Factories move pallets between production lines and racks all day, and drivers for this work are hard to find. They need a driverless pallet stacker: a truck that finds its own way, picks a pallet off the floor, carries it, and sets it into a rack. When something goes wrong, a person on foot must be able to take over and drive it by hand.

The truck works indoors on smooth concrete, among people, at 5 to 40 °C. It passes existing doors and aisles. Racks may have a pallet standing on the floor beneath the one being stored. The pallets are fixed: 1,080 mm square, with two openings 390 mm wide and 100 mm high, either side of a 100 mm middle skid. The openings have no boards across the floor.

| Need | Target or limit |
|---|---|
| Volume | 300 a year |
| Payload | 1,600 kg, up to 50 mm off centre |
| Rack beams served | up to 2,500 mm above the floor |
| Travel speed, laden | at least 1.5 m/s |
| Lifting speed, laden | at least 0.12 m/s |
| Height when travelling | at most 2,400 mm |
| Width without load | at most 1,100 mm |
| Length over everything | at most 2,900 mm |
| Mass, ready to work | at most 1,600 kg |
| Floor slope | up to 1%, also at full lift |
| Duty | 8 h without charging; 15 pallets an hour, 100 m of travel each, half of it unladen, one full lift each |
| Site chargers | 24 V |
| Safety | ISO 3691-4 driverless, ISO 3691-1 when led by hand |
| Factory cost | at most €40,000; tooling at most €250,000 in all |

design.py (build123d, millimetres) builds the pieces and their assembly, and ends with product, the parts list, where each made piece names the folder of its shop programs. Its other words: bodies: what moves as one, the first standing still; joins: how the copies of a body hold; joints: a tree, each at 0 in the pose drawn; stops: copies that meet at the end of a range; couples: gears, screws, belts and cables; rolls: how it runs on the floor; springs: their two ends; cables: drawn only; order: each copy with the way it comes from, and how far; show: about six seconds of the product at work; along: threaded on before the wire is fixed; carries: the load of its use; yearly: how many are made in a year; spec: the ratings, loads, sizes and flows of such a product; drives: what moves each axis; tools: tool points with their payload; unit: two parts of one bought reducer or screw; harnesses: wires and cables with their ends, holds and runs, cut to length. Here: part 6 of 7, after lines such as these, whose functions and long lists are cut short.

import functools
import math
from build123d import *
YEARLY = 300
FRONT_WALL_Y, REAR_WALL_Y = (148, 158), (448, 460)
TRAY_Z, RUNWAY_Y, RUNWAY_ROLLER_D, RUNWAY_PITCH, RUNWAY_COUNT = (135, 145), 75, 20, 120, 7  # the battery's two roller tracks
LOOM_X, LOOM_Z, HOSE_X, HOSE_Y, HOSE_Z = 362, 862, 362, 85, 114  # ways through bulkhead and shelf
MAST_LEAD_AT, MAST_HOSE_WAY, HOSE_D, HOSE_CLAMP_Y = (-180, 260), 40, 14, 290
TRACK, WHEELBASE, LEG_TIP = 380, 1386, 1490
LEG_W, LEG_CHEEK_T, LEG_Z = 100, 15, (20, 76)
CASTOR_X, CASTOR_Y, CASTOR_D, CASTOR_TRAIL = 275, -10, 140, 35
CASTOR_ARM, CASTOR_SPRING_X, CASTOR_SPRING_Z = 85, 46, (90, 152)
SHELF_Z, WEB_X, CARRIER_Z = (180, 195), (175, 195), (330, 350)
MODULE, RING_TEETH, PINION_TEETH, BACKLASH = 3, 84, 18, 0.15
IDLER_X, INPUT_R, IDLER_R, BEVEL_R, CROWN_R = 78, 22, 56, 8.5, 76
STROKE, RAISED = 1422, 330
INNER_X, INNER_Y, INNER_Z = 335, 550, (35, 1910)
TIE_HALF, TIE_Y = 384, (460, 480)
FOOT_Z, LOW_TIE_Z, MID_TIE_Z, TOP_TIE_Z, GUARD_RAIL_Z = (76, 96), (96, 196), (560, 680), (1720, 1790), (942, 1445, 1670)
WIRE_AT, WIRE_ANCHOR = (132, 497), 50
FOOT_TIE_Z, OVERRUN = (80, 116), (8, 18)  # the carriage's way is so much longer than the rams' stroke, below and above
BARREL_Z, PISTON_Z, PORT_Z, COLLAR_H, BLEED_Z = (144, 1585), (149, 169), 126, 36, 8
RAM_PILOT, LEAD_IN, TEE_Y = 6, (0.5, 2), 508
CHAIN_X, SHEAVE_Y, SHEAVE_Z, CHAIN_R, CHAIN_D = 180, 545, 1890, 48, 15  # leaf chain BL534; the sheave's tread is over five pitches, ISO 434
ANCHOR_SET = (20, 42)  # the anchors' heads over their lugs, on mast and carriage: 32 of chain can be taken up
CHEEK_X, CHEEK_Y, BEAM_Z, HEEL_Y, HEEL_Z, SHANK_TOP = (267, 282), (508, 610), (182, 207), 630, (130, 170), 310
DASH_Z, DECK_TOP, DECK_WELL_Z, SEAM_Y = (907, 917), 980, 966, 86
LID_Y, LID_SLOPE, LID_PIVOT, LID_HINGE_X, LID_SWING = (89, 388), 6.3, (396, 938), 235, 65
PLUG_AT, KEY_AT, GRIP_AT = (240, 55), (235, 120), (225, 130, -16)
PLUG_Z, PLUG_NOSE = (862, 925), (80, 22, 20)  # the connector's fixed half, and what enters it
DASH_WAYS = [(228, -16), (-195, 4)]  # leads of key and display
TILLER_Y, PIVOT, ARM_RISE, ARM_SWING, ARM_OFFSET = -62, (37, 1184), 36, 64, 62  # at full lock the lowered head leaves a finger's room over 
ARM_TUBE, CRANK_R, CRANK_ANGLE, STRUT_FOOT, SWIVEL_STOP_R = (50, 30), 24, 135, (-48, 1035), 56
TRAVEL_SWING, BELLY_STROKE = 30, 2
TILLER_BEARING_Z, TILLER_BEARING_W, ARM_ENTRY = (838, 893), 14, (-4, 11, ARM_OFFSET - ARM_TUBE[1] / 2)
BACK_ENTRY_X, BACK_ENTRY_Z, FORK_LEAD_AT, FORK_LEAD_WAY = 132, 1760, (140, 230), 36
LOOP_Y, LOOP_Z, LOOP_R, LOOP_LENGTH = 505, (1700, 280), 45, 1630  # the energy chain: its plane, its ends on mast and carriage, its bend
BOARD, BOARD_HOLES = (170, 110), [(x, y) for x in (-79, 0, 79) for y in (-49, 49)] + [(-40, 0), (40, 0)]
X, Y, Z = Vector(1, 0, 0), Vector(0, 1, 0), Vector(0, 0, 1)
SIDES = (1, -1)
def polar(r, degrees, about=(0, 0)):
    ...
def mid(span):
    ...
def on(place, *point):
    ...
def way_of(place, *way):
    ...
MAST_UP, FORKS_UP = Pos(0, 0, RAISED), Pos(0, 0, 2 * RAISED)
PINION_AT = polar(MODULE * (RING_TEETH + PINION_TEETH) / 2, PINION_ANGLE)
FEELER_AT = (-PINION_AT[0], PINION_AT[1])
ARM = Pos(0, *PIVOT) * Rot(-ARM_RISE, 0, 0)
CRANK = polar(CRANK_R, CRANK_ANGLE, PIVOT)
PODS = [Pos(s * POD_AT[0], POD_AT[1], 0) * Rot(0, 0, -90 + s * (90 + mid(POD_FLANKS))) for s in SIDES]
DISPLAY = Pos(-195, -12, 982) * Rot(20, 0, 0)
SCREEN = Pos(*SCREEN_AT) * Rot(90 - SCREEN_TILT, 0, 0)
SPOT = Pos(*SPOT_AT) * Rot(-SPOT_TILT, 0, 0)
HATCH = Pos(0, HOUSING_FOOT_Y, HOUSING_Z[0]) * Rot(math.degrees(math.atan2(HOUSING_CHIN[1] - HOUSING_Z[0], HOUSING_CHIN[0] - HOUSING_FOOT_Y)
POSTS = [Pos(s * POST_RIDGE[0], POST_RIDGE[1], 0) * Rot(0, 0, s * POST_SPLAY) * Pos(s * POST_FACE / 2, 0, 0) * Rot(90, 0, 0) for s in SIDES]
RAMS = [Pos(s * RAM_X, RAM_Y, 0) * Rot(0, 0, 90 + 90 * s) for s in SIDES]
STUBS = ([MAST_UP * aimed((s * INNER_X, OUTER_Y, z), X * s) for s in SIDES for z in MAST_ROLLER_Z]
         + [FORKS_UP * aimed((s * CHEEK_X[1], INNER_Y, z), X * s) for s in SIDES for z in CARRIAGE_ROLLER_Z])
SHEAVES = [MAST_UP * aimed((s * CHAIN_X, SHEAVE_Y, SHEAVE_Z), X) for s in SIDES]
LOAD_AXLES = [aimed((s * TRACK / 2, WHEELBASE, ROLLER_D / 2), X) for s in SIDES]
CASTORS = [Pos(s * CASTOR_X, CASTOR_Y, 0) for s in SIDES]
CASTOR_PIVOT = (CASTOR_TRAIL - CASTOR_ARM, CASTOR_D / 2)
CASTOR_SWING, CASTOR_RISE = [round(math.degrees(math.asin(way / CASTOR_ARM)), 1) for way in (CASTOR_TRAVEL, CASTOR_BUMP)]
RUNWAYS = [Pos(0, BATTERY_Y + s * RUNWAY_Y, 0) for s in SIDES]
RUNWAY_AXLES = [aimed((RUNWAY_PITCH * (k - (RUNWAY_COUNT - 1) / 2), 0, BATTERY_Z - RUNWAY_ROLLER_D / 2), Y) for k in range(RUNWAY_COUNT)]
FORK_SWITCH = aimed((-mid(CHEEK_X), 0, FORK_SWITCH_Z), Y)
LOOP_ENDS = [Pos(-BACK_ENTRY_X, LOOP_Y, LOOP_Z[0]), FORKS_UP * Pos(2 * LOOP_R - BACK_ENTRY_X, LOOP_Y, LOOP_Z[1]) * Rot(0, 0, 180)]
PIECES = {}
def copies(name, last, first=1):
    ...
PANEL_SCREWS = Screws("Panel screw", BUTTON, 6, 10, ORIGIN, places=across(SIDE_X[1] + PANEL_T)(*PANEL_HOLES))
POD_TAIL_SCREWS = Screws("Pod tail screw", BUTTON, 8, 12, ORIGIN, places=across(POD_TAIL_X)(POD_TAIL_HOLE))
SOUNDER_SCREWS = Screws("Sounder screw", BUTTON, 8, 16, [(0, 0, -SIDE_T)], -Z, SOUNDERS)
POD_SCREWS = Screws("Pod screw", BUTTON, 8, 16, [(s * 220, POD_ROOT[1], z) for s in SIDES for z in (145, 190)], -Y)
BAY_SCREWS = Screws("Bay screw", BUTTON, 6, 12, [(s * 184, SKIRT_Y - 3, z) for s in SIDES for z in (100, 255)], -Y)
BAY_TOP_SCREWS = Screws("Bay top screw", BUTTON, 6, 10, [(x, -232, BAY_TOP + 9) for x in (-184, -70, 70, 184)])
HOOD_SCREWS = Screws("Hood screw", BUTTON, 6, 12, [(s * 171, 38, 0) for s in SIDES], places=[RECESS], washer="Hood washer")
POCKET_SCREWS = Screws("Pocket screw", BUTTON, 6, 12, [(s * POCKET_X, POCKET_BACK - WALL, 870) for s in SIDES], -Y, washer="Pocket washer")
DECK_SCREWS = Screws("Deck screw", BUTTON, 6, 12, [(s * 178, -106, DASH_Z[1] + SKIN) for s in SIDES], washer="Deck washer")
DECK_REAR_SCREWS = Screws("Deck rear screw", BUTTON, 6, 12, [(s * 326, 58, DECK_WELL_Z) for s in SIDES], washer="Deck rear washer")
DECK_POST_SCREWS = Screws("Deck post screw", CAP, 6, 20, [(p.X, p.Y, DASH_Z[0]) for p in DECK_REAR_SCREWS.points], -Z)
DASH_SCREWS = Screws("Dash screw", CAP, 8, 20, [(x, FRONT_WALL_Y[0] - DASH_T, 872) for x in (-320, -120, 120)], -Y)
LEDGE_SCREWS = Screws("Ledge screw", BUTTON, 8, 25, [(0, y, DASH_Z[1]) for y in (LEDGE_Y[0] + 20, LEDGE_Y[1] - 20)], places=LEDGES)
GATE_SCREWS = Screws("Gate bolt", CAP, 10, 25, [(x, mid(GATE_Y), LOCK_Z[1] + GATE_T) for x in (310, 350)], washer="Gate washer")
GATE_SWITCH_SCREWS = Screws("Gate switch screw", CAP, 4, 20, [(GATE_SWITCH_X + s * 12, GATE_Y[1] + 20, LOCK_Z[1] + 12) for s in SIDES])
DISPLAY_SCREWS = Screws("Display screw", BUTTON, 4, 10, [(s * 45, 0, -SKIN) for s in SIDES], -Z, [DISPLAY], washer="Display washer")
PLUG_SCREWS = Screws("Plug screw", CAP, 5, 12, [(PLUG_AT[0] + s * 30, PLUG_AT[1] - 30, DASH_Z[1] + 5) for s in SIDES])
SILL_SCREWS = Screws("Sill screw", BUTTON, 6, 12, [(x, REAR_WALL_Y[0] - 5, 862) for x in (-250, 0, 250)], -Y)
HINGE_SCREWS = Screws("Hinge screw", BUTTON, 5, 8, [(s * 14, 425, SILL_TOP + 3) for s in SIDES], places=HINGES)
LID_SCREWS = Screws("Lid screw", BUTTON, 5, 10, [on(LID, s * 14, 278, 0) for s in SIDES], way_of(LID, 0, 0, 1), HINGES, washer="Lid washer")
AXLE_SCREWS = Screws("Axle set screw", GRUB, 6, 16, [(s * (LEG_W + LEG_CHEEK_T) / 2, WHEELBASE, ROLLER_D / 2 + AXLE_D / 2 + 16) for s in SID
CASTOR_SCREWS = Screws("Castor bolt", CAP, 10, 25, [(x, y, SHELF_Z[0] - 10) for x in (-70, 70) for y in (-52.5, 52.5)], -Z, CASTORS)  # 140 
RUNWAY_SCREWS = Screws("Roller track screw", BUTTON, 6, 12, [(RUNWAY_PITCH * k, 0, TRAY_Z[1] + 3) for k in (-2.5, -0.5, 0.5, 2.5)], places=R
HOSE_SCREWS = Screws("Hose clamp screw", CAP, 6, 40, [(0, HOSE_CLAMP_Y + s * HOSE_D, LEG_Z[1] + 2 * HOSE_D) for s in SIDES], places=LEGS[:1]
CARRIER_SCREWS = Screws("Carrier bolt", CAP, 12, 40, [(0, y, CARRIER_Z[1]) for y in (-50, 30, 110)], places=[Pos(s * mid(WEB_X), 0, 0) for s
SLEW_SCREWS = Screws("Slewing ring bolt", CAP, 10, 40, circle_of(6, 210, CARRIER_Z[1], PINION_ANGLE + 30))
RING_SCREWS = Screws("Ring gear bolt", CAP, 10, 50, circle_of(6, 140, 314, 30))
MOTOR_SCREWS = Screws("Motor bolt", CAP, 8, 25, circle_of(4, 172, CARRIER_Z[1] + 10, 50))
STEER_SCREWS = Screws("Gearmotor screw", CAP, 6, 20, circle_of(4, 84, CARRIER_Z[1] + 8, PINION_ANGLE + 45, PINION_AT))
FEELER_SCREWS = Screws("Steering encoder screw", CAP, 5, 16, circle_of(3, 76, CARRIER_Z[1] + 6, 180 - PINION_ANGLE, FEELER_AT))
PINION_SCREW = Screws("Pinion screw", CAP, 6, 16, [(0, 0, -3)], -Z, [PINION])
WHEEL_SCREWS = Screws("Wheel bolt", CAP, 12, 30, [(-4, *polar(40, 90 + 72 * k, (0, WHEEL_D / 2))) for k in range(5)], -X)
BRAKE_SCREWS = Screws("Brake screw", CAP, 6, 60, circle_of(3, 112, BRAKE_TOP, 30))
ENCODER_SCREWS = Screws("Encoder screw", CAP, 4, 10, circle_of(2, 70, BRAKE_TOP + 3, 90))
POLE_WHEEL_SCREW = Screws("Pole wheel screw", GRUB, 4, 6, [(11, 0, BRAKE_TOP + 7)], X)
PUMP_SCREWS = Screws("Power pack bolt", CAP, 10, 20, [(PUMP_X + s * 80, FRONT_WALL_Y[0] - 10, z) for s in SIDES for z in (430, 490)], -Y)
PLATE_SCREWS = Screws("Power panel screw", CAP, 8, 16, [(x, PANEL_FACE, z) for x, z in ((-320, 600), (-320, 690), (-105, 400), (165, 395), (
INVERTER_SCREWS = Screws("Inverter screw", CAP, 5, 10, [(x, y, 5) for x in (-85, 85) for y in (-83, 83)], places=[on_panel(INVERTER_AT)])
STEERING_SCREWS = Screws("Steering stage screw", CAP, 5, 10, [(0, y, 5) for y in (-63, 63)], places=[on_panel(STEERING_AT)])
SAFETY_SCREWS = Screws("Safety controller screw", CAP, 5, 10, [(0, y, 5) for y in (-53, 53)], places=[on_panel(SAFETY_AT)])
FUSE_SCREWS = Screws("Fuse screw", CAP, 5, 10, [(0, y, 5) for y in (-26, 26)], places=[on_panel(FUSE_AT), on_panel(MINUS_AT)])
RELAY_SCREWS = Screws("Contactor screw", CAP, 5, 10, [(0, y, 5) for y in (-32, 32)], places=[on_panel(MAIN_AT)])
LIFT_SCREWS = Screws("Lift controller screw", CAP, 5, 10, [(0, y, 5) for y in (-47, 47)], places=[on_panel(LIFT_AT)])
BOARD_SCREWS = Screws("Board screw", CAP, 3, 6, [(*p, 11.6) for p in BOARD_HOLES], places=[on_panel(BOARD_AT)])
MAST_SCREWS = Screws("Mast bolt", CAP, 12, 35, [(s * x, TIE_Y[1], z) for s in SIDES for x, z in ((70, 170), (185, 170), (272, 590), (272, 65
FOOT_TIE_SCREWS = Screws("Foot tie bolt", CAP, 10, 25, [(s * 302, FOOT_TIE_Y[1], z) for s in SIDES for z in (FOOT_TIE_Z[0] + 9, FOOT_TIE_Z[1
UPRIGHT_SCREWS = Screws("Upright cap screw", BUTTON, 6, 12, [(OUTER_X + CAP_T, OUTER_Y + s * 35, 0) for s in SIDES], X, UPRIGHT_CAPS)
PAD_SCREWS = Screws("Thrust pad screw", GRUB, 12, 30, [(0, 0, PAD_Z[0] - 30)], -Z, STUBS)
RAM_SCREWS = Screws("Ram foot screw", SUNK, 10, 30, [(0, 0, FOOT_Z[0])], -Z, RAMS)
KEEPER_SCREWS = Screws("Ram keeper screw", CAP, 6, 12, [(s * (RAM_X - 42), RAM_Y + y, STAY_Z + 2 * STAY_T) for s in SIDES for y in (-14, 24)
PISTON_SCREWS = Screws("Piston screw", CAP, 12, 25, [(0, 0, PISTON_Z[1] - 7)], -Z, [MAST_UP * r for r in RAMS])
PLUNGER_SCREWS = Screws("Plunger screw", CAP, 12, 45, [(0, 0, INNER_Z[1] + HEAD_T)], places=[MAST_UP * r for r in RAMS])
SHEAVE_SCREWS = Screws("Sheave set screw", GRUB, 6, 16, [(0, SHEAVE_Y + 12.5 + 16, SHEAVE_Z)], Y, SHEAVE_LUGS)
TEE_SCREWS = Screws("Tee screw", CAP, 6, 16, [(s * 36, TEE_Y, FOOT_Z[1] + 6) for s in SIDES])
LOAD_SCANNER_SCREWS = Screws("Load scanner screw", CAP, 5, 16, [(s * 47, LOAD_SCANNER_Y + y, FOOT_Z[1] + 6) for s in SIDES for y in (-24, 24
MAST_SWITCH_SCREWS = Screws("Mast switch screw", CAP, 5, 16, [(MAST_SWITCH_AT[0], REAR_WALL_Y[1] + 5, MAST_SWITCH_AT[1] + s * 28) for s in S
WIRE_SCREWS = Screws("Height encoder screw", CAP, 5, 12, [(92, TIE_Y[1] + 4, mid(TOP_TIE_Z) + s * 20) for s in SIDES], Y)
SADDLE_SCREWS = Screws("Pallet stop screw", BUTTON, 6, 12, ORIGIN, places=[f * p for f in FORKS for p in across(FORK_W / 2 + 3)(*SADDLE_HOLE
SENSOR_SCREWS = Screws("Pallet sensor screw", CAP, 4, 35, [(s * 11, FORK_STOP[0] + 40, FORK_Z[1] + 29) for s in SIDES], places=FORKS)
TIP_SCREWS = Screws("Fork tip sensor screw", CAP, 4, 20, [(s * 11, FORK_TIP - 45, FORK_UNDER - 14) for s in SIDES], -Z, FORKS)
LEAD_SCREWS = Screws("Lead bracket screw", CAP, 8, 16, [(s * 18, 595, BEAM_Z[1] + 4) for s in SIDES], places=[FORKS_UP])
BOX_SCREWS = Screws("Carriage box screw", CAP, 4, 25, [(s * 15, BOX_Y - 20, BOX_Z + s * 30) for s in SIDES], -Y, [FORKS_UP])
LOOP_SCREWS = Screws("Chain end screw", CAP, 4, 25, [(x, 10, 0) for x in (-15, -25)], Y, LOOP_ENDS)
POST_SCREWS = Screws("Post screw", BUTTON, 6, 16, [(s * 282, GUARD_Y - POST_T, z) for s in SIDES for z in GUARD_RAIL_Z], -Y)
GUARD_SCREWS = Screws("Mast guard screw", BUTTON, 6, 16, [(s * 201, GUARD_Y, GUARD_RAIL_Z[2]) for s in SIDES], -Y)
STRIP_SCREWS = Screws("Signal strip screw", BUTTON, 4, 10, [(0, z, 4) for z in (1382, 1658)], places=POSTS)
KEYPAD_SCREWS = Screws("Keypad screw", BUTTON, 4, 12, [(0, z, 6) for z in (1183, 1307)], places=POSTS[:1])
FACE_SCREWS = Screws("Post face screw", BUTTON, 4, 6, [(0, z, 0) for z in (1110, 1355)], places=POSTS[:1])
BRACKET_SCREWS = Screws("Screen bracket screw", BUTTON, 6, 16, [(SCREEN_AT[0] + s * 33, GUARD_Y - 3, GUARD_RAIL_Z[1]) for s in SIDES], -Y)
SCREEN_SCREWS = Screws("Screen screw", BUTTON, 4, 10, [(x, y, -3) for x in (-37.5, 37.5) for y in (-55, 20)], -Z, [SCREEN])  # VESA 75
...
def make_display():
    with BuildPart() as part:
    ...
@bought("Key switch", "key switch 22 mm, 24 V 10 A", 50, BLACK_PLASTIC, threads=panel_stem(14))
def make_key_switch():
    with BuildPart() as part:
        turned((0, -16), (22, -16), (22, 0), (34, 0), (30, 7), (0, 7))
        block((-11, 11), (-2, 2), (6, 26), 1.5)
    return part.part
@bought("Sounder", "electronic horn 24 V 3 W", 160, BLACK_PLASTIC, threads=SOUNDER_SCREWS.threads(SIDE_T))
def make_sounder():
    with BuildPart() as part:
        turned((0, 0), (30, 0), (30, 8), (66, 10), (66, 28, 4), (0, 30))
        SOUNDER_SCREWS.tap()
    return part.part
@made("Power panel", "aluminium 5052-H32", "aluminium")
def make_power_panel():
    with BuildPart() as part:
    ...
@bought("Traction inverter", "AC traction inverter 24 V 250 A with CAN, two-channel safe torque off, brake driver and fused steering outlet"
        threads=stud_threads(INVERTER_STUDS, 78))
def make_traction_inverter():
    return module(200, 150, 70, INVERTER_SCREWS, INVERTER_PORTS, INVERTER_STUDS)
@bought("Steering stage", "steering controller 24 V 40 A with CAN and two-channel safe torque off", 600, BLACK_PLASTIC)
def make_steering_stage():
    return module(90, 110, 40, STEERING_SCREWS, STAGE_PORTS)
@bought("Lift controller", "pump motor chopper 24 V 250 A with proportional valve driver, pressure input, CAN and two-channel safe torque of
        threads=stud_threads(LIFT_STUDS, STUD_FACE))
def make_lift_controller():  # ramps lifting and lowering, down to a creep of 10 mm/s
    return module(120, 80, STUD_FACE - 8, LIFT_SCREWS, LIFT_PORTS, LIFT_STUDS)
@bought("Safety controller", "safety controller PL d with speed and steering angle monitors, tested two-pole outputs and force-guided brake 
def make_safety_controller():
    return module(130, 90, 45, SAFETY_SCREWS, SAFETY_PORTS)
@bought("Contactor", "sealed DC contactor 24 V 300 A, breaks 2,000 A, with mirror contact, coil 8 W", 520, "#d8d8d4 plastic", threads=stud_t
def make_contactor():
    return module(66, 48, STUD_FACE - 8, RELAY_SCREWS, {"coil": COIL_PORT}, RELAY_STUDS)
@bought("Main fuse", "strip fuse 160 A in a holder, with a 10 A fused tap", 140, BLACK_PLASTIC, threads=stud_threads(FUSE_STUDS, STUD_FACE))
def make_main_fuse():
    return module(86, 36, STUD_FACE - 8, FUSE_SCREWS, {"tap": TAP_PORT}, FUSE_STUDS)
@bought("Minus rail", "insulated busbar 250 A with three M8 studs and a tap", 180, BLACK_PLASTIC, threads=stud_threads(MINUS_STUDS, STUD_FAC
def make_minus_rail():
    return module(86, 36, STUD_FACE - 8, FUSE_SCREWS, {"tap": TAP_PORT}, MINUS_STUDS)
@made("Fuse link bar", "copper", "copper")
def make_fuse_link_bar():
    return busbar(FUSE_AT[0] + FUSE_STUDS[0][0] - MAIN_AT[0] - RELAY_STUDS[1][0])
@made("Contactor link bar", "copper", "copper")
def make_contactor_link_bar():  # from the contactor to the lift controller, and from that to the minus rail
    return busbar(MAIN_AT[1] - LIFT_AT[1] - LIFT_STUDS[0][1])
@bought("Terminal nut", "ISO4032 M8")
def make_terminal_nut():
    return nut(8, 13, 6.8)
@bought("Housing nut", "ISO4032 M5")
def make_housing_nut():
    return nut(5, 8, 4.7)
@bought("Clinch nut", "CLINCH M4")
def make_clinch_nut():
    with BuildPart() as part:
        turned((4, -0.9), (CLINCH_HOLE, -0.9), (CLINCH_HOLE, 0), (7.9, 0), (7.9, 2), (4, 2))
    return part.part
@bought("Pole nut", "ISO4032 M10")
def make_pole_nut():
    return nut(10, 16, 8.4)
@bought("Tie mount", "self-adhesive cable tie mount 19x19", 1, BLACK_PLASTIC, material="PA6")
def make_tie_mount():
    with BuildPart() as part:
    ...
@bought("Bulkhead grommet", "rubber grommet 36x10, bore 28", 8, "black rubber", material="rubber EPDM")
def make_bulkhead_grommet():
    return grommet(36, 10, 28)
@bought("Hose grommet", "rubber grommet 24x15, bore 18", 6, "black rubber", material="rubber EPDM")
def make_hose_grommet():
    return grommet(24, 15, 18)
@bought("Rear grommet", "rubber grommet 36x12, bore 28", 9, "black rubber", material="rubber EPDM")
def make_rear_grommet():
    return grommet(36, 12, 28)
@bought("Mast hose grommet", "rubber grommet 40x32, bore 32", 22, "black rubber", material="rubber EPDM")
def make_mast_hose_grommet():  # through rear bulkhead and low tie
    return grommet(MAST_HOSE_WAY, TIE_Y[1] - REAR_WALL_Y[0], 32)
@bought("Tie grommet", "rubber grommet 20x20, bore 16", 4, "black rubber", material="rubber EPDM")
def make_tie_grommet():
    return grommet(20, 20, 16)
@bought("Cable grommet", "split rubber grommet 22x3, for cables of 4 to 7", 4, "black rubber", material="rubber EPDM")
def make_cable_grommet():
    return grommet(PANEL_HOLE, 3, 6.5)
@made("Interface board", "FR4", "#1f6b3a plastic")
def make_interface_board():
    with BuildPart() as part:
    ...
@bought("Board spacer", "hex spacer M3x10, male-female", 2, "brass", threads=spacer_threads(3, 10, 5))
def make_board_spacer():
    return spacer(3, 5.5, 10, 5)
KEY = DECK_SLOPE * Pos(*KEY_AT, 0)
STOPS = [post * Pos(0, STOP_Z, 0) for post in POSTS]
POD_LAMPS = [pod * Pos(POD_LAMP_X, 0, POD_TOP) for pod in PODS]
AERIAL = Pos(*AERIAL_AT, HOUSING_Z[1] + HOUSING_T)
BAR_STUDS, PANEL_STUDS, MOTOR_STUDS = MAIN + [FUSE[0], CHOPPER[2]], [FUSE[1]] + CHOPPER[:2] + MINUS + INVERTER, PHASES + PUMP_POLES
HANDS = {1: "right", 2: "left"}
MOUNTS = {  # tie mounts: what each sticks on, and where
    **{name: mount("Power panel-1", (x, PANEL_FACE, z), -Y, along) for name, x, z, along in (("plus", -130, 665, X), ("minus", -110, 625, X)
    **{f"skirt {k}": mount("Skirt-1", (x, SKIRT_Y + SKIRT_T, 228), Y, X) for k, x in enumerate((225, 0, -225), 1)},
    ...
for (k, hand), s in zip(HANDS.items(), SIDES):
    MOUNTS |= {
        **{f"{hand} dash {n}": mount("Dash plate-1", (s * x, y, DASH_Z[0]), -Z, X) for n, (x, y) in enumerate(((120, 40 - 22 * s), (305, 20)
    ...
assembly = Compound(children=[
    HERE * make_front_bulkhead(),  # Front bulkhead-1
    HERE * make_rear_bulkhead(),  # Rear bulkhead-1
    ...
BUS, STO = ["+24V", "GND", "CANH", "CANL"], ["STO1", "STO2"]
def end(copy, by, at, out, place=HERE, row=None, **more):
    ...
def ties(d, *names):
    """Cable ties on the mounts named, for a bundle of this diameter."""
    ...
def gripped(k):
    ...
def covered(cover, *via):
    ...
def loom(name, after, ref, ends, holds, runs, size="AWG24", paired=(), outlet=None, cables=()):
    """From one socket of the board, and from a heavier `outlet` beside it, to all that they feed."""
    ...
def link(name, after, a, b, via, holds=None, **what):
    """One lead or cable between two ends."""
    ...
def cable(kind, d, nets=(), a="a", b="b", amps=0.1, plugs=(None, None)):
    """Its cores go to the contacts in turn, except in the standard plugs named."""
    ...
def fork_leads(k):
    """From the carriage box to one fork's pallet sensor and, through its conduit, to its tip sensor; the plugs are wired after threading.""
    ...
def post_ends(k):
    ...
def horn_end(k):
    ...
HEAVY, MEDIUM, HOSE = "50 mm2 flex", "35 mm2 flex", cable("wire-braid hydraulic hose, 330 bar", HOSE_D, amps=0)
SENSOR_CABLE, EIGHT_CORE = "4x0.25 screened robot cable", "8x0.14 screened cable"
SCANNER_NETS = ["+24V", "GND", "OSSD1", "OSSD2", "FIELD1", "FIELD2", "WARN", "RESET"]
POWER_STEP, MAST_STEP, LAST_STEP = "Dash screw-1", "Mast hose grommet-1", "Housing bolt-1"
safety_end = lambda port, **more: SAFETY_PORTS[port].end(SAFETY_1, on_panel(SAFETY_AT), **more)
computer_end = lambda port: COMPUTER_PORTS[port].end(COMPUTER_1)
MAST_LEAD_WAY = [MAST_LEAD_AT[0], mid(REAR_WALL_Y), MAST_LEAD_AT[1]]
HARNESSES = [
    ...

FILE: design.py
    loom("Left loom", LAST_STEP, "J6",
         {**post_ends(2), "computer": computer_end("supply"), "display": end("Display-1", "JST XH 4", (0, 0, 0), -Z, DISPLAY, X, after="Display screw-1"),
          "scanner 3": LOAD_SCANNER_PORT.end("Load scanner-1"), "safety 3": safety_end(3, keyed="marked load"), "mast switch": MAST_SWITCH_PORT.end("Mast switch-1", after="Mast switch screw-1"), "safety": safety_end("mast", keyed="marked mast"),
          "fork switch": FORK_SWITCH_PORT.end("Fork switch-1", FORK_SWITCH, exit=[0, 0, 1]), "safety 4": safety_end("forks", keyed="marked forks")},
         {**ties(8, "left dash 1", "left post 1", "left post 2"), **ties(13.5, "left dash 2", "left bay 1", "left bay 2"), **ties(11, "rear 1", "rear 2", "rear 3"), **ties(6, "foot"),
          **ties(7.5, "left post 3", "left post 4", "left post 5", "brow"), "entry": gripped(1)},
         [covered("tape", "board", 160, "left dash 1", 190, "left dash 2", 255, [-LOOM_X, mid(FRONT_WALL_Y), LOOM_Z], "left bay 1", 112, "left bay 2", 195, "left post 1", 102, "left post 2",
                  233, "left post 3", 233, "left post 4", 122, "left post 5", 120, "brow", 98, "entry", 88, "computer"),
          covered("twisted", "left dash 1", 180, [*DASH_WAYS[1], mid(DASH_Z)], "display"), ["left post 2", 90, "stop"], ["left post 4", 75, "strip"],
          ["left dash 2", 210, [-240, -10, 830], "safety 3"], ["left dash 2", 220, [-260, -20, 830], "safety"], covered("tape", "left bay 2", 155, "rear 3", 265, "rear 2", 260, "rear 1"),
          ["rear 1", 335, MAST_LEAD_WAY, "foot", 51, "scanner 3"], ["rear 1", 290, MAST_LEAD_WAY, "mast switch"], ["rear 1", 175, "fork switch"],
          ["left dash 2", 245, [-250, -30, 820], "safety 4"], covered("tape", "outlet", 140, "left dash 1")], paired=["computer", "display"], outlet="J10",
         cables=cable(EIGHT_CORE, 5.8, SCANNER_NETS, "safety 3", "scanner 3", 0.3)
         + [c for ends in (("safety", "mast switch"), ("safety 4", "fork switch")) for c in cable("4x0.25 cable", 4.5, SCANNER_NETS[:4], *ends, plugs=("M12 4", "M12 4"))]),
    loom("Bumper loom", "Pod screw-1", "J9",
         {"horn": horn_end(2), **{name: e for k, hand in HANDS.items() for name, e in (
             (f"lamp {k}", end(f"Pod lamp-{k}", "JST PH 2", (0, 0, -14), -Z, POD_LAMPS[k - 1])), (f"scanner {k}", SCANNER_PORT.end(f"Safety scanner-{k}", PODS[k - 1])),
             (f"safety {k}", safety_end(k, keyed=f"marked {hand}")))}},
         {**ties(8, "skirt 1", "skirt 2", "skirt 3"), **ties(12, "left riser 1", "left riser 2")},
         [["scanner 1", 225, [320, -190, 165], "skirt 1"], covered("twisted", "lamp 1", 245, [352, -225, 160], [320, -195, 175], "skirt 1"),
          covered("tape", "skirt 1", 229, "skirt 2", 229, "skirt 3", 300, "left riser 1", 204, "left riser 2"),
          ["scanner 2", 325, [-325, -185, 165], [-345, -125, 230], "left riser 1"], covered("twisted", "lamp 2", 340, [-352, -225, 160], [-340, -140, 230], "left riser 1"),
          ["left riser 2", 295, "safety 1"], ["left riser 2", 275, "safety 2"], covered("twisted", "left riser 2", 305, "horn"), covered("tape", "left riser 2", 410, "board")],
         cables=[c for k in HANDS for c in cable(EIGHT_CORE, 5.8, SCANNER_NETS, f"safety {k}", f"scanner {k}", 0.3)]),

    link("Screen", LAST_STEP, computer_end("screen"), end("Touchscreen-1", "USB-C", (70, -80, 14), -Y, SCREEN, X),
         [64, "entry", 280, "screen", 300, list(on(SCREEN, 70, -80, -40))], {"entry": gripped(2), **ties(4.5, "screen")}, cables=cable("black USB cable", 4.5, amps=1.5)),
    link("Spot", LAST_STEP, {**computer_end("spot"), "fitted_in_place": True}, end("Spot lamp-1", "lead", (0, 0, 0), Z, SPOT), [100, "entry", 72], {"entry": gripped(5)},
         cables=cable("2x0.34 cable", 4.6, BUS[:2], amps=0.25)),
    link("Height encoder", LAST_STEP, computer_end("height"), end("Height encoder-1", "lead", (BACK_ENTRY_X, TIE_Y[1], BACK_ENTRY_Z), -Y), [115], cables=cable("4x0.14 screened cable", 4.5, BUS)),
    link("Laser", "@roof", computer_end("laser"), LASER_PORT.end("Laser body-1"), [325, "entry", 155], {"entry": gripped(3)}, cables=cable("black Cat6", 5.5, amps=0.3)),
    link("Aerial", "@roof", computer_end("aerial"), end("Aerial-1", "lead", (0, 0, -12), -Z, AERIAL), [340], cables=cable("coax", 2.8, amps=0)),
    {**link("Carriage", LAST_STEP, computer_end("carriage"), BOX_PORTS["bus"].end("Carriage box-1", FORKS_UP, fitted_in_place=True), [],
            {name: {"by": f"Chain end-{k}", "at": list(LOOP_ENDS[k - 1].position), "along": [0, 0, -1]} for k, name in enumerate(("loop top", "loop end"), 1)},
            cables=cable(SENSOR_CABLE, 5.3, BUS, plugs=(None, "M12 5"))),
     "runs": [["a", 180, [-BACK_ENTRY_X, mid(TIE_Y), BACK_ENTRY_Z], "loop top"], {"via": ["loop top", LOOP_LENGTH, "loop end"], "chain": True}, ["loop end", 74, list(on(LOOP_ENDS[1], 0, 0, 15)), "b"]]},
    *[fork_leads(k) for k in HANDS],

    link("Pressure hose", MAST_STEP, OIL_PORT.end("Valve block-1"), end("Hydraulic tee-1", "fitting", (0, TEE_Y - 14, PORT_Z), -Y, after="Tee screw-1"),
         [628, [HOSE_X, HOSE_Y, mid(SHELF_Z)], [HOSE_X, mid(FRONT_WALL_Y), HOSE_Z], "clamp", 323, [0, 440, PORT_Z]],
         {"clamp": {"by": "Hose clamp-1", "at": [TRACK / 2, HOSE_CLAMP_Y, LEG_Z[1] + HOSE_D], "along": [1, 0, 0]}}, cables=HOSE),
    *[link(f"Ram hose {k}", "Tee screw-1", end("Hydraulic tee-1", "fitting", (26 * s, TEE_Y, PORT_Z), X * s), end(f"Burst valve-{k}", "fitting", (55, 0, PORT_Z), X, RAMS[k - 1]), [150], cables=HOSE)
      for k, s in zip(HANDS, SIDES)],
]


# ---------------------------------------------------------------- what moves


def one(*names):
    return [f"{name}-1" for name in names]


def each(k, *names):
    return [f"{name}-{k}" for name in names]


def pair(k, name):
    """The two copies of a piece that belong to side k."""
    return copies(name, 2 * k, 2 * k - 1)


def mounts_on(*carriers):
    return [f"Tie mount-{k}" for k, (copy, _) in enumerate(MOUNTS.values(), 1) if copy in carriers]


def hinge(name, base, at, axis, span=None, **more):
    return {"name": name, "type": "hinge", "on": base, "moves": name, "at": list(at), "axis": list(axis), **({"range": list(span)} if span else {}), **more}


def slide(name, base, at, axis, span, **more):
    return {**hinge(name, base, at, axis, span, **more), "type": "slide"}


LIFT = (-RAISED, STROKE - RAISED)
CARRIAGE_WAY = (LIFT[0] - OVERRUN[0], LIFT[1] + OVERRUN[1])  # the rams stop first, at both ends
ROLLER_PARTS = ("Roller stub", "Mast roller hub", "Roller circlip", "Thrust pad", "Thrust pad screw")
TRACK_ROLLERS = [runway * axle for runway in RUNWAYS for axle in RUNWAY_AXLES]

BODIES = {
    "chassis": one("Front bulkhead"),
    "steering": one("Gearbox case", "Ring gear", "Slewing ring inner") + RING_SCREWS.names,
    "drive wheel": one("Gearbox output", "Drive wheel rim", "Drive tyre") + WHEEL_SCREWS.names,
    "gearbox idler": one("Gearbox idler"),
    "traction rotor": one("Traction rotor", "Gearbox input", "Brake disc", "Pole wheel", "Pole wheel screw"),
    "measuring pinion": one("Measuring pinion"),
    "steering pinion": one("Steering shaft", "Steering pinion", "Pinion washer", "Pinion screw"),
    "mast": one("Right inner upright", "Left inner upright", "Mast head", "Foot tie", "Wire anchor") + copies("Sheave lug", 4)
    + [c for k in HANDS for c in each(k, "Plunger", "Stop piston", "Sheave pin", "Inner rib")] + [c for name in ROLLER_PARTS for c in copies(name, 4)]
    + FOOT_TIE_SCREWS.names + PISTON_SCREWS.names + PLUNGER_SCREWS.names + SHEAVE_SCREWS.names,
    "forks": one("Carriage plate", "Anchor beam", "Heel beam", "Lead bracket", "Carriage box", "Pallet") + copies("Fork bar", 4) + copies("Carton stack", 4) + copies("Chain anchor", 4, 3)
    + [c for k in HANDS for c in each(k, "Carriage cheek", "Fork top", "Fork conduit", "Fork tip sensor", "Pallet stop", "Pallet sensor")] + [c for name in ROLLER_PARTS for c in copies(name, 8, 5)]
    + copies("Anchor nut", 8, 5) + SADDLE_SCREWS.names + SENSOR_SCREWS.names + TIP_SCREWS.names + LEAD_SCREWS.names + BOX_SCREWS.names
    + copies("Fork nose", 4) + copies("Bulkhead grommet", 5, 4) + ["Chain end-2"] + LOOP_SCREWS.of(1)
    + mounts_on("Anchor beam-1", "Lead bracket-1", *copies("Fork top", 2)),
    "tiller swivel": one("Tiller shaft", "Yoke disc", "Swivel stop", "Right column shell", "Left column shell", "Column cover", "Pivot pin", "Strut pin", "Tiller circlip")
    + [c for k in HANDS for c in each(k, "Yoke cheek", "Tiller bearing inner", "Pivot screw", "Pivot washer", "Column screw", "Column washer")] + copies("Strut collar", 4) + COLLAR_SCREWS.names[:4]
    + one("Arm switch", "Tiller flange", "Inner spacer", "Sensor hub", "Sensor hub screw") + copies("Arm stop", 2) + FLANGE_SCREWS.names + ARM_SWITCH_SCREWS.names + mounts_on("Yoke cheek-2"),
    "tiller arm": one("Tiller arm", "Arm plug", "Upper head shell", "Lower head shell", "Tiller switch", "Crank pin") + copies("Arm stop", 4, 3) + ["Cable grommet-4"]
    + copies("Strut collar", 7, 5) + COLLAR_SCREWS.names[4:]
    + [c for k in HANDS for c in each(k, "Arm lug", "Arm bush", "Tiller head washer", "Tiller switch washer")] + HEAD_SCREWS.names + SWITCH_SCREWS.names + SHELL_SCREWS.names,
    "butterflies": one("Travel shaft") + copies("Butterfly", 2),
    "belly button": one("Reversing plunger", "Belly button"),
    "battery plug": one("Battery plug"),
    "battery lid": one("Battery lid", "Paper clamp", "Job sheet") + copies("Hinge leaf", 2) + copies("Lid washer", 4) + LID_SCREWS.names,
    **{f"{hand} load roller": each(k, "Load roller", "Load roller hub") + copies("Roller bearing outer", 4 * k, 4 * k - 3) for k, hand in HANDS.items()},
    **{f"{hand} castor": each(k, "Castor fork") for k, hand in HANDS.items()},
    **{f"{hand} castor arm": each(k, "Castor arm") + pair(k, "Castor stop") for k, hand in HANDS.items()},
    **{f"{hand} castor wheel": each(k, "Castor wheel") for k, hand in HANDS.items()},
    **{f"{hand} sheave": each(k, "Chain sheave", "Sheave bush") for k, hand in HANDS.items()},
    **{f"mast roller {k}": each(k, "Mast roller") for k in range(1, 9)},
    **{f"track roller {k}": each(k, "Track roller") for k, _ in enumerate(TRACK_ROLLERS, 1)},
}

JOINTS = [
    hinge("steering", "chassis", (0, 0, 312), Z, (-90, 90)),
    hinge("drive wheel", "steering", AXLE.position, X),
    hinge("gearbox idler", "steering", (IDLER_X, 0, 220), Z),
    hinge("traction rotor", "steering", (0, 0, 280), Z),
    hinge("steering pinion", "chassis", (*PINION_AT, CARRIER_Z[0]), Z),
    hinge("measuring pinion", "chassis", (*FEELER_AT, CARRIER_Z[0] - 10), Z),
    slide("mast", "chassis", (0, INNER_Y, 1000), Z, LIFT),
    slide("forks", "mast", (0, INNER_Y, 1000), Z, CARRIAGE_WAY),
    hinge("tiller swivel", "chassis", (0, TILLER_Y, mid(TILLER_BEARING_Z)), Z, (-90, 90), holds_by=one("Friction bush", "Tiller shaft")),
    hinge("tiller arm", "tiller swivel", (0, *PIVOT), X, (0, ARM_SWING)),
    hinge("butterflies", "tiller arm", on(UPPER_HEAD, 0, BUTTERFLY_Y, 0), X, (-TRAVEL_SWING, TRAVEL_SWING), holds_by=one("Tiller switch", "Travel shaft")),
    slide("belly button", "tiller arm", on(UPPER_HEAD, 0, HEAD_END, 0), way_of(ARM, 0, 1, 0), (0, BELLY_STROKE), holds_by=one("Tiller switch", "Reversing plunger")),
    slide("battery plug", "chassis", (*PLUG_AT, PLUG_Z[1]), Z, (0, PLUG_NOSE[2]), comes_out=True),
    hinge("battery lid", "chassis", (0, *LID_PIVOT), -X, (0, LID_SWING), holds_by=one("Hinge foot", "Hinge leaf")),
    *[hinge(f"{hand} load roller", "chassis", LOAD_AXLES[k - 1].position, X) for k, hand in HANDS.items()],
    *[hinge(f"{hand} castor", "chassis", on(CASTORS[k - 1], 0, 0, 160), Z) for k, hand in HANDS.items()],
    *[hinge(f"{hand} castor arm", f"{hand} castor", on(CASTORS[k - 1], 0, *CASTOR_PIVOT), X, (-CASTOR_SWING, CASTOR_RISE))
      for k, hand in HANDS.items()],  # it drops into a hollow of the floor, or when the truck is jacked up
    *[hinge(f"{hand} castor wheel", f"{hand} castor arm", on(CASTORS[k - 1], 0, CASTOR_TRAIL, CASTOR_D / 2), X) for k, hand in HANDS.items()],
    *[hinge(f"track roller {k}", "chassis", place.position, Y) for k, place in enumerate(TRACK_ROLLERS, 1)],
    *[hinge(f"{hand} sheave", "mast", SHEAVES[k - 1].position, X) for k, hand in HANDS.items()],
    *[hinge(f"mast roller {k}", "mast" if k <= 4 else "forks", on(stub, 0, 0, 18), X) for k, stub in enumerate(STUBS, 1)],
]


def joined(how, base, *others):
    return [[other, base, how] for other in others]


# All welds are MAG welds, made before coating: groove welds at the rams' feet and behind the roller stubs, else fillet or plug welds.
JOINS = [
    *[j for wall in one("Front bulkhead", "Rear bulkhead") for j in joined("weld", wall, "Battery tray-1", *copies("Chassis side", 2), *copies("Leg", 2), *copies("Leg cheek", 4))],
    *joined("weld", "Front bulkhead-1", *copies("Castor shelf", 2), *copies("Carrier web", 2)),
    *joined("weld", "Skirt-1", "Hood rail-1", *copies("Skirt shoulder", 2), *copies("Chassis side", 2)),
    *joined("weld", "Battery tray-1", *copies("Battery guide", 2), *copies("Leg cheek", 4)),
    *joined("weld", "Battery lock lug-1", *one("Rear bulkhead", "Window jamb")), ["Battery stop-1", "Chassis side-2", "weld"],
    *joined("weld", "Low tie-1", "Mast foot-1"),
    *joined("weld", "Guard rail-2", *copies("Ram stay", 2)),
    *joined("weld", "Guard rail-3", "Lead lug-1"),
    *joined("weld", "Chain trough-1", "Middle tie-1", *copies("Guard rail", 3)),
    *[[*each(k, "Thrust pad", "Roller stub"), "press"] for k, _ in enumerate(STUBS, 1)],
    *[[f"Tie mount-{k}", copy, "glue"] for k, (copy, _) in enumerate(MOUNTS.values(), 1)],
    *joined("weld", "Top tie-1", *copies("Anchor lug", 2), *copies("Tie block", 2)),
    *joined("weld", "Mast head-1", *one("Right inner upright", "Left inner upright", "Wire anchor"), *copies("Sheave lug", 4)),
    *joined("weld", "Carriage plate-1", "Anchor beam-1", "Heel beam-1", *copies("Carriage cheek", 2), *copies("Fork bar", 4), *copies("Fork top", 2)),
    *joined("weld", "Yoke disc-1", "Swivel stop-1", *copies("Yoke cheek", 2)), [*one("Tiller flange", "Tiller shaft"), "weld"],
    *joined("weld", "Tiller arm-1", *copies("Arm lug", 2)),
    *joined("weld", "Dash plate-1", *copies("Swivel stop", 3, 2)),
    *joined("press", "Right post-1", *copies("Clinch nut", 4), *copies("Clinch nut", 12, 11)),
    *joined("press", "Left post-1", *copies("Clinch nut", 6, 5)), *joined("press", "Housing belly-1", *copies("Clinch nut", 10, 7)),
    *joined("press", "Travel shaft-1", *copies("Butterfly", 2)), ["Belly button-1", "Reversing plunger-1", "press"],  # on knurls
    ["Friction bush-1", "Dash plate-1", "press"], *joined("press", "Battery-1", *copies("Pole cap", 2)), ["Tank pad-1", "Castor shelf-1", "glue"],
    ["Arm plug-1", "Tiller arm-1", "press"],  # its ribs are drawn as they lie when fitted
    ["Column cover-1", "Right column shell-1", "glue"],  # to one shell only, so that the two still part
    ["Paper clamp-1", "Battery lid-1", "glue"], ["Job sheet-1", "Battery lid-1", "rests"],  # the clip also grips the sheet
    *joined("rests", "Pallet-1", *copies("Carton stack", 4)),
]
for k, hand in HANDS.items():
    hand = hand.capitalize()
    JOINS += [
        *[j for cheek in pair(k, "Leg cheek") for j in joined("weld", cheek, *each(k, "Leg", "Leg toe", "Roller scraper"))],
        *joined("weld", f"Chassis side-{k}", "Battery tray-1", *each(k, "Window jamb", "Dash ledge")),
        [*each(k, "Arm stop", "Yoke cheek"), "weld"], [f"Arm stop-{k + 2}", f"Arm lug-{k}", "weld"],
        *joined("weld", f"Castor shelf-{k}", *each(k, "Chassis side", "Carrier web")),
        *joined("weld", f"Outer upright-{k}", *one("Low tie", "Middle tie", "Top tie"), *copies("Guard rail", 3), *each(k, "Outer rib", "Upright horn")),
        *joined("weld", f"Outer rib-{k}", *one("Middle tie", "Top tie"), *copies("Guard rail", 3)),
        *joined("weld", f"{hand} inner upright-1", *pair(k, "Roller stub"), f"Inner rib-{k}"),
        *joined("weld", f"Carriage cheek-{k}", "Anchor beam-1", "Heel beam-1", *pair(k + 2, "Roller stub")),
        *joined("weld", f"Fork top-{k}", *pair(k, "Fork bar"), *pair(k, "Fork nose"), f"Fork conduit-{k}"),
        *[[nose, bar, "weld"] for nose, bar in zip(pair(k, "Fork nose"), pair(k, "Fork bar"))],
        *joined("weld", f"Ram barrel-{k}", *each(k, "Ram foot", "Ram collar")),
        *joined("weld", f"{hand} pod wall-1", *each(k, "Pod top", "Pod web")), [*each(k, "Pod web", "Pod top"), "weld"],
        *joined("weld", f"{hand} housing side-1", "Housing belly-1", *copies("Housing bar", 2)),
        *joined("press", f"Load roller hub-{k}", *copies("Roller bearing outer", 4 * k, 4 * k - 3)),
        [*each(k, "Sheave bush", "Chain sheave"), "press"], [*each(k, "Rod wiper", "Ram gland"), "press"], [*each(k, "Arm bush", "Arm lug"), "press"],
        [*each(k, "Gland ring", "Ram gland"), "press"],  # stretched into its groove
        [f"Tiller bearing inner-{k}", "Tiller shaft-1", "press"],
        ["Pallet-1", f"Fork top-{k}", "rests"],
    ]

# ---------------------------------------------------------------- order of assembly


def put(what, way=None, travel=60, **more):
    return {"put": [what] if isinstance(what, str) else what, **({} if way is None else {"from": list(way), "travel": travel}), **more}


def group(name, *steps):
    return {"group": name, "steps": list(steps)}


def out_of(place, sign=1):
    return way_of(place, 0, 0, sign)


def per_side(steps):
    return [step for k, s in zip(HANDS, SIDES) for step in steps(k, X * s)]


def roller_steps(first, last):
    parts = (("Mast roller", "Mast roller hub"), ("Roller circlip",), ("Thrust pad",))
    return [step for k in range(first, last + 1) for step in (*[put(each(k, *names), out_of(STUBS[k - 1]), 40) for names in parts], put(PAD_SCREWS.of(k - 1), out_of(STUBS[k - 1], -1)))]


def panel_unit(copy, nut, place):
    return [put(copy, out_of(place), 25), put(f"Panel nut-{nut}", out_of(place, -1), 15)]


def mount_steps(*carriers):
    return [put(f"Tie mount-{k}", path=[list(out_of(place) * 8)]) for k, (copy, place) in enumerate(MOUNTS.values(), 1) if copy in carriers]


def anchor_steps(k):
    upper, lower = pair(k, "Anchor nut")
    return [group(f"anchor {k}", put(f"Chain anchor-{k}"), put(upper, -Z, 90)), put(f"@anchor {k}", Z, 68), put(lower, -Z, 45)]


ALONG_ARM, OUT_OF_BAY, OUT_OF_WINDOW = way_of(ARM, 0, -1, 0), [[0, -120, 0], [0, 0, 160], [900, 0, 0]], [[0, 0, 60], [820, 0, 0]]
TERMINAL_NUTS = copies("Terminal nut", len(BAR_STUDS + PANEL_STUDS + MOTOR_STUDS))
ORDER = [
    # chassis weldment
    *per_side(lambda k, out: [group(f"leg {k}", put(f"Leg-{k}"), *[put(c, X * s) for c, s in zip(pair(k, "Leg cheek"), SIDES)], put(f"Leg toe-{k}", Y), put(f"Roller scraper-{k}", Z))]),
    put("Front bulkhead-1"), put("Battery tray-1", Y), put(copies("Battery guide", 2), Z), put("Rear bulkhead-1", Y), put("Battery lock lug-1", Z, 130),
    *per_side(lambda k, out: [put(f"@leg {k}", -Z), put(f"Castor shelf-{k}", -Y), put(f"Carrier web-{k}", Z),
                              group(f"side {k}", put(f"Chassis side-{k}"), put(each(k, "Window jamb", "Dash ledge"), -out)), put(f"@side {k}", out)]),
    put("Battery stop-1", -X), put("Skirt-1", -Y), put("Hood rail-1", Z), put(copies("Skirt shoulder", 2), Z),
    put("Hose grommet-1", Z, 30), put("Tank pad-1", Z), put("Hose clamp-1", Z, 100), *HOSE_SCREWS.steps(),
    *[put([f"Roller track-{k}", *copies("Track roller", k * RUNWAY_COUNT)[-RUNWAY_COUNT:]], path=OUT_OF_WINDOW) for k in HANDS], *RUNWAY_SCREWS.steps(then=OUT_OF_WINDOW),
    put("Rear grommet-1", Y, 20), put("Mast switch-1", Y), MAST_SWITCH_SCREWS.step(), put("Gate switch-1", Z), GATE_SWITCH_SCREWS.step(),
    group("fork switch", put("Fork switch-1"), put("Fork switch nut-1", -Y, 35)), put("@fork switch", Y, 40), put("Fork switch nut-2", -Y, 20),
    put(copies("Bulkhead grommet", 3), Y, 20), *mount_steps("Skirt-1", "Rear bulkhead-1", *copies("Chassis side", 2)),
    # running gear
    *per_side(lambda k, out: [
        group(f"roller {k}", put(each(k, "Load roller", "Load roller hub")), *[put(each(n, "Roller bearing outer", "Roller bearing inner"), X * s, 35) for n, s in zip(range(4 * k - 3, 4 * k + 1), 2 * SIDES)]),
        put(f"@roller {k}", Z, 90), put(pair(k, "Roller shim"), Z), put(f"Roller axle-{k}", out, 135), AXLE_SCREWS.step(k - 1),
        put(each(k, "Castor plate", "Castor fork", "Castor arm", "Castor wheel") + pair(k, "Castor spring") + pair(k, "Castor stop"), -Z, 180), CASTOR_SCREWS.step(k - 1, then=[[0, 20, 0], [0, 0, -160]])]),
    # drive unit
    group("gearbox", put(one("Gearbox case", "Gearbox input", "Gearbox idler", "Gearbox output")), put(one("Drive wheel rim", "Drive tyre"), -X, 160), WHEEL_SCREWS.step(),
          put("Ring gear-1", Z), put(one("Slewing ring inner", "Slewing ring outer"), Z), RING_SCREWS.step()),
    group("gearmotor", put(one("Steering motor", "Steering shaft")), put("Steering pinion-1", -Z, 30), put("Pinion washer-1", -Z), PINION_SCREW.step()),
    group("drive unit", put("@gearbox"), put("Drive carrier-1", Z), SLEW_SCREWS.step(), put(one("Traction stator", "Traction rotor"), Z, 90), MOTOR_SCREWS.step(),
          put("@gearmotor", Z, 100), STEER_SCREWS.step(), put(one("Steering encoder", "Measuring pinion"), Z, 100), FEELER_SCREWS.step(),
          put(one("Brake", "Brake disc"), Z, 80), BRAKE_SCREWS.step(), put("Pole wheel-1", Z, 30), POLE_WHEEL_SCREW.step(), put("Speed encoder-1", Z), ENCODER_SCREWS.step()),
    put("@drive unit", Z, 950), *CARRIER_SCREWS.steps(),
    # power pack and power panel
    group("power unit", put(one("Valve block", "Pump motor")), put("Gear pump-1", -Z), GEAR_PUMP_SCREWS.step(), put("Suction strainer-1", -Z, 20),
          put("Oil tank-1", -Z, 225), *TANK_SCREWS.steps(), *mount_steps("Valve block-1")),
    put("@power unit", path=[[0, 0, 170], [-25, 0, 0], [0, 0, 580]]), PUMP_SCREWS.step(),
    group("power panel", put("Power panel-1"), put(one("Traction inverter", "Steering stage", "Safety controller", "Main fuse", "Minus rail", "Contactor", "Lift controller"), -Y),
          *[step for screws in (INVERTER_SCREWS, STEERING_SCREWS, SAFETY_SCREWS, FUSE_SCREWS, RELAY_SCREWS, LIFT_SCREWS) for step in screws.steps()],
          put(one("Fuse link bar") + copies("Contactor link bar", 2), -Y), put(TERMINAL_NUTS[:len(BAR_STUDS)], -Y),
          put(copies("Board spacer", len(BOARD_HOLES)), -Y), put("Interface board-1", -Y), BOARD_SCREWS.step(), *mount_steps("Power panel-1")),
    put("@power panel", Z, 570), PLATE_SCREWS.step(then=[[0, -70, 0], [-20, 0, 0], [0, 0, 560]]),
    *per_side(lambda k, out: [put(f"Sounder-{k}", -out, 40), SOUNDER_SCREWS.step(k - 1)]),
    # mast
    group("carriage", put("Carriage plate-1"), put(one("Anchor beam", "Heel beam"), -Y),
          *per_side(lambda k, out: [put(f"Carriage cheek-{k}", out, 120), put(pair(k + 2, "Roller stub"), out), put(pair(k, "Fork bar"), Y),
                                    group(f"fork top {k}", put(f"Fork top-{k}"), put(f"Fork conduit-{k}", -out), put(pair(k, "Fork nose"), -Z)), put(f"@fork top {k}", Z, 130)]),
          *roller_steps(5, 8), *anchor_steps(3), *anchor_steps(4), put("Lead bracket-1", -Y, 90), LEAD_SCREWS.step(then=[[0, -40, 0], [0, 0, 350]]), put("Carriage box-1", -Y), BOX_SCREWS.step(),
          put("Chain end-2", -Y), LOOP_SCREWS.step(1), put(copies("Bulkhead grommet", 5, 4), Y, 20), *mount_steps("Anchor beam-1", "Lead bracket-1", *copies("Fork top", 2)),
          put(copies("Fork tip sensor", 2), -Z), *TIP_SCREWS.steps(),
          put(copies("Pallet sensor", 2), Z), *SENSOR_SCREWS.steps(), put(copies("Pallet stop", 2), Z, 80), *SADDLE_SCREWS.steps()),
    group("inner mast", put("Mast head-1"), put(copies("Sheave lug", 4), -Z), put(one("Right inner upright", "Left inner upright"), -Z),
          *per_side(lambda k, out: [put(pair(k, "Roller stub"), out)]), put(copies("Inner rib", 2), Y), put("Wire anchor-1", -Z),
          *per_side(lambda k, out: [group(f"sheave {k}", put(f"Chain sheave-{k}"), put(f"Sheave bush-{k}", X)), put(f"@sheave {k}", Z, 100), put(f"Sheave pin-{k}", -out)]),
          *SHEAVE_SCREWS.steps(), *roller_steps(1, 4), put("@carriage", -Z, 800), put("Foot tie-1", Y), FOOT_TIE_SCREWS.step()),
    *per_side(lambda k, out: [
        group(f"plunger {k}", put(f"Plunger-{k}"), put(f"Stop piston-{k}", -Z), PISTON_SCREWS.step(k - 1)),
        group(f"gland {k}", put(f"Ram gland-{k}"), put(f"Rod seal-{k}", Z, 25), put(f"Rod wiper-{k}", Z), put(f"Gland ring-{k}", -Z, 30)),
        group(f"ram {k}", put(f"Ram barrel-{k}"), put(f"Ram foot-{k}", -Z), put(f"Ram collar-{k}", Z), put(f"@plunger {k}", Z, 1150), put(f"@gland {k}", Z, 660))]),
    group("mast", put("Low tie-1"), put(copies("Outer upright", 2), Y), put(one("Middle tie", "Top tie") + copies("Guard rail", 3), -Y), put("Mast foot-1", -Z),
          put(copies("Outer rib", 2), -Y), put(copies("Upright horn", 2), Z),
          put(copies("Ram stay", 2) + copies("Anchor lug", 2) + one("Lead lug", "Chain trough"), Y), put(copies("Tie block", 2), -Y), *mount_steps("Tie block-2", "Mast foot-1"),
          *per_side(lambda k, out: [put(f"Upright cap-{k}", out), UPRIGHT_SCREWS.step(k - 1)]),
          put("Tie grommet-1", Y, 30), put(one("Chain end", "Energy chain"), path=[[30, 0, 0], [0, 120, 0]]), LOOP_SCREWS.step(0),
          *per_side(lambda k, out: [put(f"@ram {k}", Y, 120), RAM_SCREWS.step(k - 1), put(f"Ram keeper-{k}", Y), put(each(k, "Burst valve", "Bleed valve"), -out, 20)]), KEEPER_SCREWS.step(),
          put("Hydraulic tee-1", Z), TEE_SCREWS.step(), put("Load scanner-1", Z), LOAD_SCANNER_SCREWS.step(),
          put("Height encoder-1", Y), WIRE_SCREWS.step(), *anchor_steps(1), *anchor_steps(2),
          put("@inner mast", Z, 1500), *PLUNGER_SCREWS.steps()),
    put("@mast", Y, 100), *MAST_SCREWS.steps(), put("Mast hose grommet-1", -Y, 38),
    # dash, deck and tiller
    group("tiller bearing", put("Tiller housing-1"), put(each(1, "Tiller bearing outer", "Tiller bearing inner"), Z, 75), put(one("Bearing spacer", "Inner spacer"), Z),
          put(each(2, "Tiller bearing outer", "Tiller bearing inner"), Z)),
    group("spindle", put("Tiller shaft-1"), put("Tiller flange-1", Z, 30)),
    group("dash", put("Dash plate-1"), put(copies("Swivel stop", 3, 2), Z), put("@tiller bearing", -Z), TILLER_SCREWS.step(), put(copies("Deck post", 2), Z), DECK_POST_SCREWS.step(),
          put("Friction bush-1", Z, 20), put("@spindle", Z, 170), put("Tiller circlip-1", -Z, 40), put("Tiller sensor-1", -Z, 35), ANGLE_SCREWS.step(),
          put("Sensor hub-1", -Z, 35), HUB_SCREW.step(), put("Battery socket-1", Z), PLUG_SCREWS.step(), *mount_steps("Dash plate-1")),
    put("@dash", Z, 150), *LEDGE_SCREWS.steps(), DASH_SCREWS.step(),
    *[put(nut, out_of(stud), 15) for nut, stud in zip(TERMINAL_NUTS[len(BAR_STUDS):], PANEL_STUDS + MOTOR_STUDS)],
    group("deck", put("Deck-1"), put("Display-1", out_of(DISPLAY)), *DISPLAY_SCREWS.steps(), *panel_unit("Key switch-1", 5, KEY)),
    put("@deck", Z, 100), *DECK_SCREWS.steps(), *DECK_REAR_SCREWS.steps(),
    group("arm", put("Tiller arm-1"), *per_side(lambda k, out: [put(f"Arm lug-{k}", out), put(f"Arm stop-{k + 2}", out)]), *per_side(lambda k, out: [put(f"Arm bush-{k}", out)]),
          put("Cable grommet-4", out_of(ARM, -1), 12), put("Arm plug-1", -ALONG_ARM), put("Lower head shell-1", out_of(LOWER_HEAD), 14), *HEAD_SCREWS.steps(),
          put(one("Tiller switch", "Travel shaft", "Reversing plunger"), out_of(ARM)), *SWITCH_SCREWS.steps(), put("Upper head shell-1", out_of(ARM)), SHELL_SCREWS.step(),
          *per_side(lambda k, out: [put(f"Butterfly-{k}", out, 35)]), put("Belly button-1", ALONG_ARM)),
    group("tiller", put("Yoke disc-1"), put("Swivel stop-1", -Z), put(copies("Yoke cheek", 2), Z), *per_side(lambda k, out: [put(f"Arm stop-{k}", -out, 20)]), *mount_steps("Yoke cheek-2"),
          put("Arm switch-1", -X, 30), ARM_SWITCH_SCREWS.step(), put("@arm", Z, 100), put("Pivot pin-1", X, 105), put("Gas spring-1", -Y, 100), put(copies("Strut collar", 7), -Y),
          put(one("Strut pin", "Crank pin"), X, 105), *COLLAR_SCREWS.steps()),
    put("@tiller", Z, 70), FLANGE_SCREWS.step(),
    *per_side(lambda k, out: [put(f"{HANDS[k].capitalize()} column shell-1", path=[[52 * out.X, 6, 16], [0, 0, 80]])]),
    *PIVOT_SCREWS.steps(), *COLUMN_SCREWS.steps(), put("Column cover-1", out_of(column_front()), 15),
    # automation kit
    *per_side(lambda k, out: [
        group(f"pod {k}", put(f"{HANDS[k].capitalize()} pod wall-1"), put(f"Pod top-{k}", Z), put(f"Pod web-{k}", -Z, 100), *panel_unit(f"Pod lamp-{k}", k, POD_LAMPS[k - 1]),
              put(f"Safety scanner-{k}", -Z, 140), put(f"Pod lid-{k}", Z), SCANNER_SCREWS.step(k - 1), put(f"Scanner guard-{k}", -Z), SHIELD_SCREWS.step(k - 1)),
        put(f"@pod {k}", (out - Y).normalized()), POD_TAIL_SCREWS.step(k - 1)]),
    POD_SCREWS.step(), put("Bay cover-1", -Y), BAY_SCREWS.step(), BAY_TOP_SCREWS.step(),
    group("sill", put("Lid sill-1"), *per_side(lambda k, out: [put(each(k, "Hinge foot", "Hinge leaf"), Z), HINGE_SCREWS.step(k - 1)])),
    put("Mast guard-1", -Y), GUARD_SCREWS.step(), *mount_steps("Mast guard-1"), put("@sill", path=OUT_OF_BAY), SILL_SCREWS.step(then=OUT_OF_BAY),
    group("post 1", put("Right post-1"), put(copies("Clinch nut", 4) + copies("Clinch nut", 12, 11), out_of(POSTS[0], -1), 8), FACE_SCREWS.step(),
          put(one("Signal strip", "Keypad"), out_of(POSTS[0])), STRIP_SCREWS.step(0), KEYPAD_SCREWS.step(), *panel_unit("Stop button-1", 3, STOPS[0]),
          *mount_steps("Right post-1")),
    group("post 2", put("Left post-1"), put(copies("Clinch nut", 6, 5), out_of(POSTS[1], -1), 8),
          put("Signal strip-2", out_of(POSTS[1])), STRIP_SCREWS.step(1), *panel_unit("Stop button-2", 4, STOPS[1]), *mount_steps("Left post-1")),
    put("@post 1", -Y), put("@post 2", -Y), POST_SCREWS.step(then=OUT_OF_BAY),
    group("screen", put(one("Touchscreen", "Touchscreen glass", "Touchscreen bezel")), put("Screen bracket-1", out_of(SCREEN, -1)), SCREEN_SCREWS.step()),
    put("@screen", -Y), BRACKET_SCREWS.step(),
    group("spot", put("Spot bracket-1"), put("Spot lamp-1", out_of(SPOT, -1)), SPOT_SCREWS.step()),
    group("housing", put("Housing belly-1"), put(copies("Clinch nut", 10, 7), out_of(HATCH, -1), 8),
          put("Right housing side-1", X), put("Left housing side-1", -X), put(copies("Housing bar", 2), Z),
          put("Navigation computer-1", path=[[0, 0, 35], [0, -58, 0], [0, 0, 290]]), COMPUTER_SCREWS.step(), put(copies("Housing nut", 4), Z, 6), put("@spot", -Z), SPOT_BRACKET_SCREWS.step(),
          put("Cable grommet-1", -X, 12), put(["Cable grommet-2", "Cable grommet-5"], -Z, 12)),
    put("@housing", -Y), *HOUSING_SCREWS.steps(then=[[0, 0, 260]]),
    group("laser", put("Laser plate-1"), put(one("Laser base", "Laser body", "Laser window", "Laser cap"), Z), LASER_SCREWS.step()),
    group("roof", put("Housing roof-1"), put("Cable grommet-3", Z, 12), *panel_unit("Aerial-1", 6, AERIAL), put(copies("Laser spacer", 4), Z),
          put(copies("Housing nut", 8, 5), -Z), put("@laser", Z), LEVEL_SCREWS.step()),
    put("@roof", Z), *ROOF_SCREWS.steps(), put("Housing hatch-1", out_of(HATCH)), HATCH_SCREWS.step(),
    # covers, then the load
    put("Hood-1", -Y, 250), *HOOD_SCREWS.steps(), put(one("Right arm pocket", "Left arm pocket"), -Y, 100), *POCKET_SCREWS.steps(),
    put("Right side panel-1", X), put("Left side panel-1", -X), *PANEL_SCREWS.steps(),
    put("Battery-1", X, 900), put("Battery gate-1", X, 160), *GATE_SCREWS.steps(),
    put("Battery plug-1", Z, 100), put(copies("Pole nut", 2), Z), put(copies("Pole cap", 2), Z, 30),
    put("Battery lid-1", Z, 90), *LID_SCREWS.steps(), put("Job sheet-1", Z), put("Paper clamp-1", Z),
    put("Pallet-1", Z, 100), put(copies("Carton stack", 4), Z),
]


def chain(s):
    """Leaf chain BL534, from the outer mast over a sheave to the carriage."""
    x, top = s * CHAIN_X, SHEAVE_Z + RAISED
    over = [["mast", [x, *polar(CHAIN_R, a, (SHEAVE_Y, top))], [0, *polar(1, a - 90)]] for a in (180, 135, 90, 45, 0)]
    return {"d": CHAIN_D, "finish": "blackened steel", "through": [["chassis", [x, SHEAVE_Y - CHAIN_R, TOP_TIE_Z[1] + ANCHOR_SET[0] + 32], [0, 0, 1]], *over,
                                                                   ["forks", [x, SHEAVE_Y + CHAIN_R, BEAM_Z[1] + 2 * RAISED + ANCHOR_SET[1] + 32], [0, 0, -1]]]}


DRAW_WIRE = {"d": 1.5, "finish": "steel", "through": [["chassis", [*WIRE_AT, mid(TOP_TIE_Z) + 46], [0, 0, 1]], ["mast", [*WIRE_AT, INNER_Z[1] - WIRE_ANCHOR + RAISED], [0, 0, 1]]]}
PAYLOAD, RAM_FORCE = 1600, 42700

product = {
    "name": "Driverless high-lift pallet stacker", "yearly": YEARLY, "pieces": PIECES, "bodies": BODIES, "joins": JOINS, "joints": JOINTS, "order": ORDER,
    "stops": [
        {"joint": "mast", "at": LIFT[0], "between": one("Stop piston", "Ram foot")}, {"joint": "mast", "at": LIFT[1], "between": one("Stop piston", "Ram gland")},
        {"joint": "forks", "at": CARRIAGE_WAY[0], "between": one("Carriage cheek", "Foot tie")}, {"joint": "forks", "at": CARRIAGE_WAY[1], "between": one("Carriage cheek", "Mast head")},
        *[{"joint": "tiller swivel", "at": at, "between": ["Swivel stop-1", post]} for at, post in zip((90, -90), copies("Swivel stop", 3, 2))],
        *[{"joint": "tiller arm", "at": at, "between": ["Arm stop-3", "Arm stop-1"]} for at in (0, ARM_SWING)],
        *[{"joint": "butterflies", "at": s * TRAVEL_SWING, "between": one("Travel shaft", "Tiller switch")} for s in SIDES],
        *[{"joint": "belly button", "at": at, "between": one("Reversing plunger", "Tiller switch")} for at in (0, BELLY_STROKE)],
        *[{"joint": f"{hand} castor arm", "at": at, "between": [copy, f"Castor fork-{k}"]}
          for k, hand in HANDS.items() for at, copy in ((-CASTOR_SWING, f"Castor arm-{k}"), (CASTOR_RISE, f"Castor stop-{2 * k}"))],
        {"joint": "battery plug", "at": 0, "between": one("Battery plug", "Battery socket")},
        {"joint": "battery lid", "at": 0, "between": one("Battery lid", "Front bulkhead")}],
    "springs": [{"copy": "Gas spring-1", "from": ["tiller swivel", [STRUT_X, *STRUT_FOOT]], "to": ["tiller arm", [STRUT_X, *CRANK]]},
                *[{"copy": copy, "from": [f"{hand} castor arm", list(on(CASTORS[k - 1] * seat, 0, 0, CASTOR_SPRING_Z[0]))], "to": [f"{hand} castor", list(on(CASTORS[k - 1] * seat, 0, 0, CASTOR_SPRING_Z[1]))]}
                  for k, hand in HANDS.items() for copy, seat in zip(pair(k, "Castor spring"), CASTOR_SPRINGS)]],
    "couples": [
        {"follows": "forks", "drive": "mast", "ratio": 1, "cable": True},
        *[{"follows": name.lower(), "drive": "steering", "ratio": -RING_TEETH / PINION_TEETH, "between": one(name, "Ring gear")} for name in ("Steering pinion", "Measuring pinion")],
        {"follows": "gearbox idler", "drive": "drive wheel", "ratio": CROWN_R / BEVEL_R, "between": one("Gearbox idler", "Gearbox output"), "unit": True},
        {"follows": "traction rotor", "drive": "gearbox idler", "ratio": -IDLER_R / INPUT_R, "between": one("Gearbox input", "Gearbox idler"), "unit": True}],
    "rolls": {"along": [0, 1, 0], "driven_by": "drive wheel",
              "wheels": [["drive wheel", "Drive tyre-1"], *[[f"{hand} {name.lower()}", f"{name}-{k}"] for k, hand in HANDS.items() for name in ("Load roller", "Castor wheel")]]},
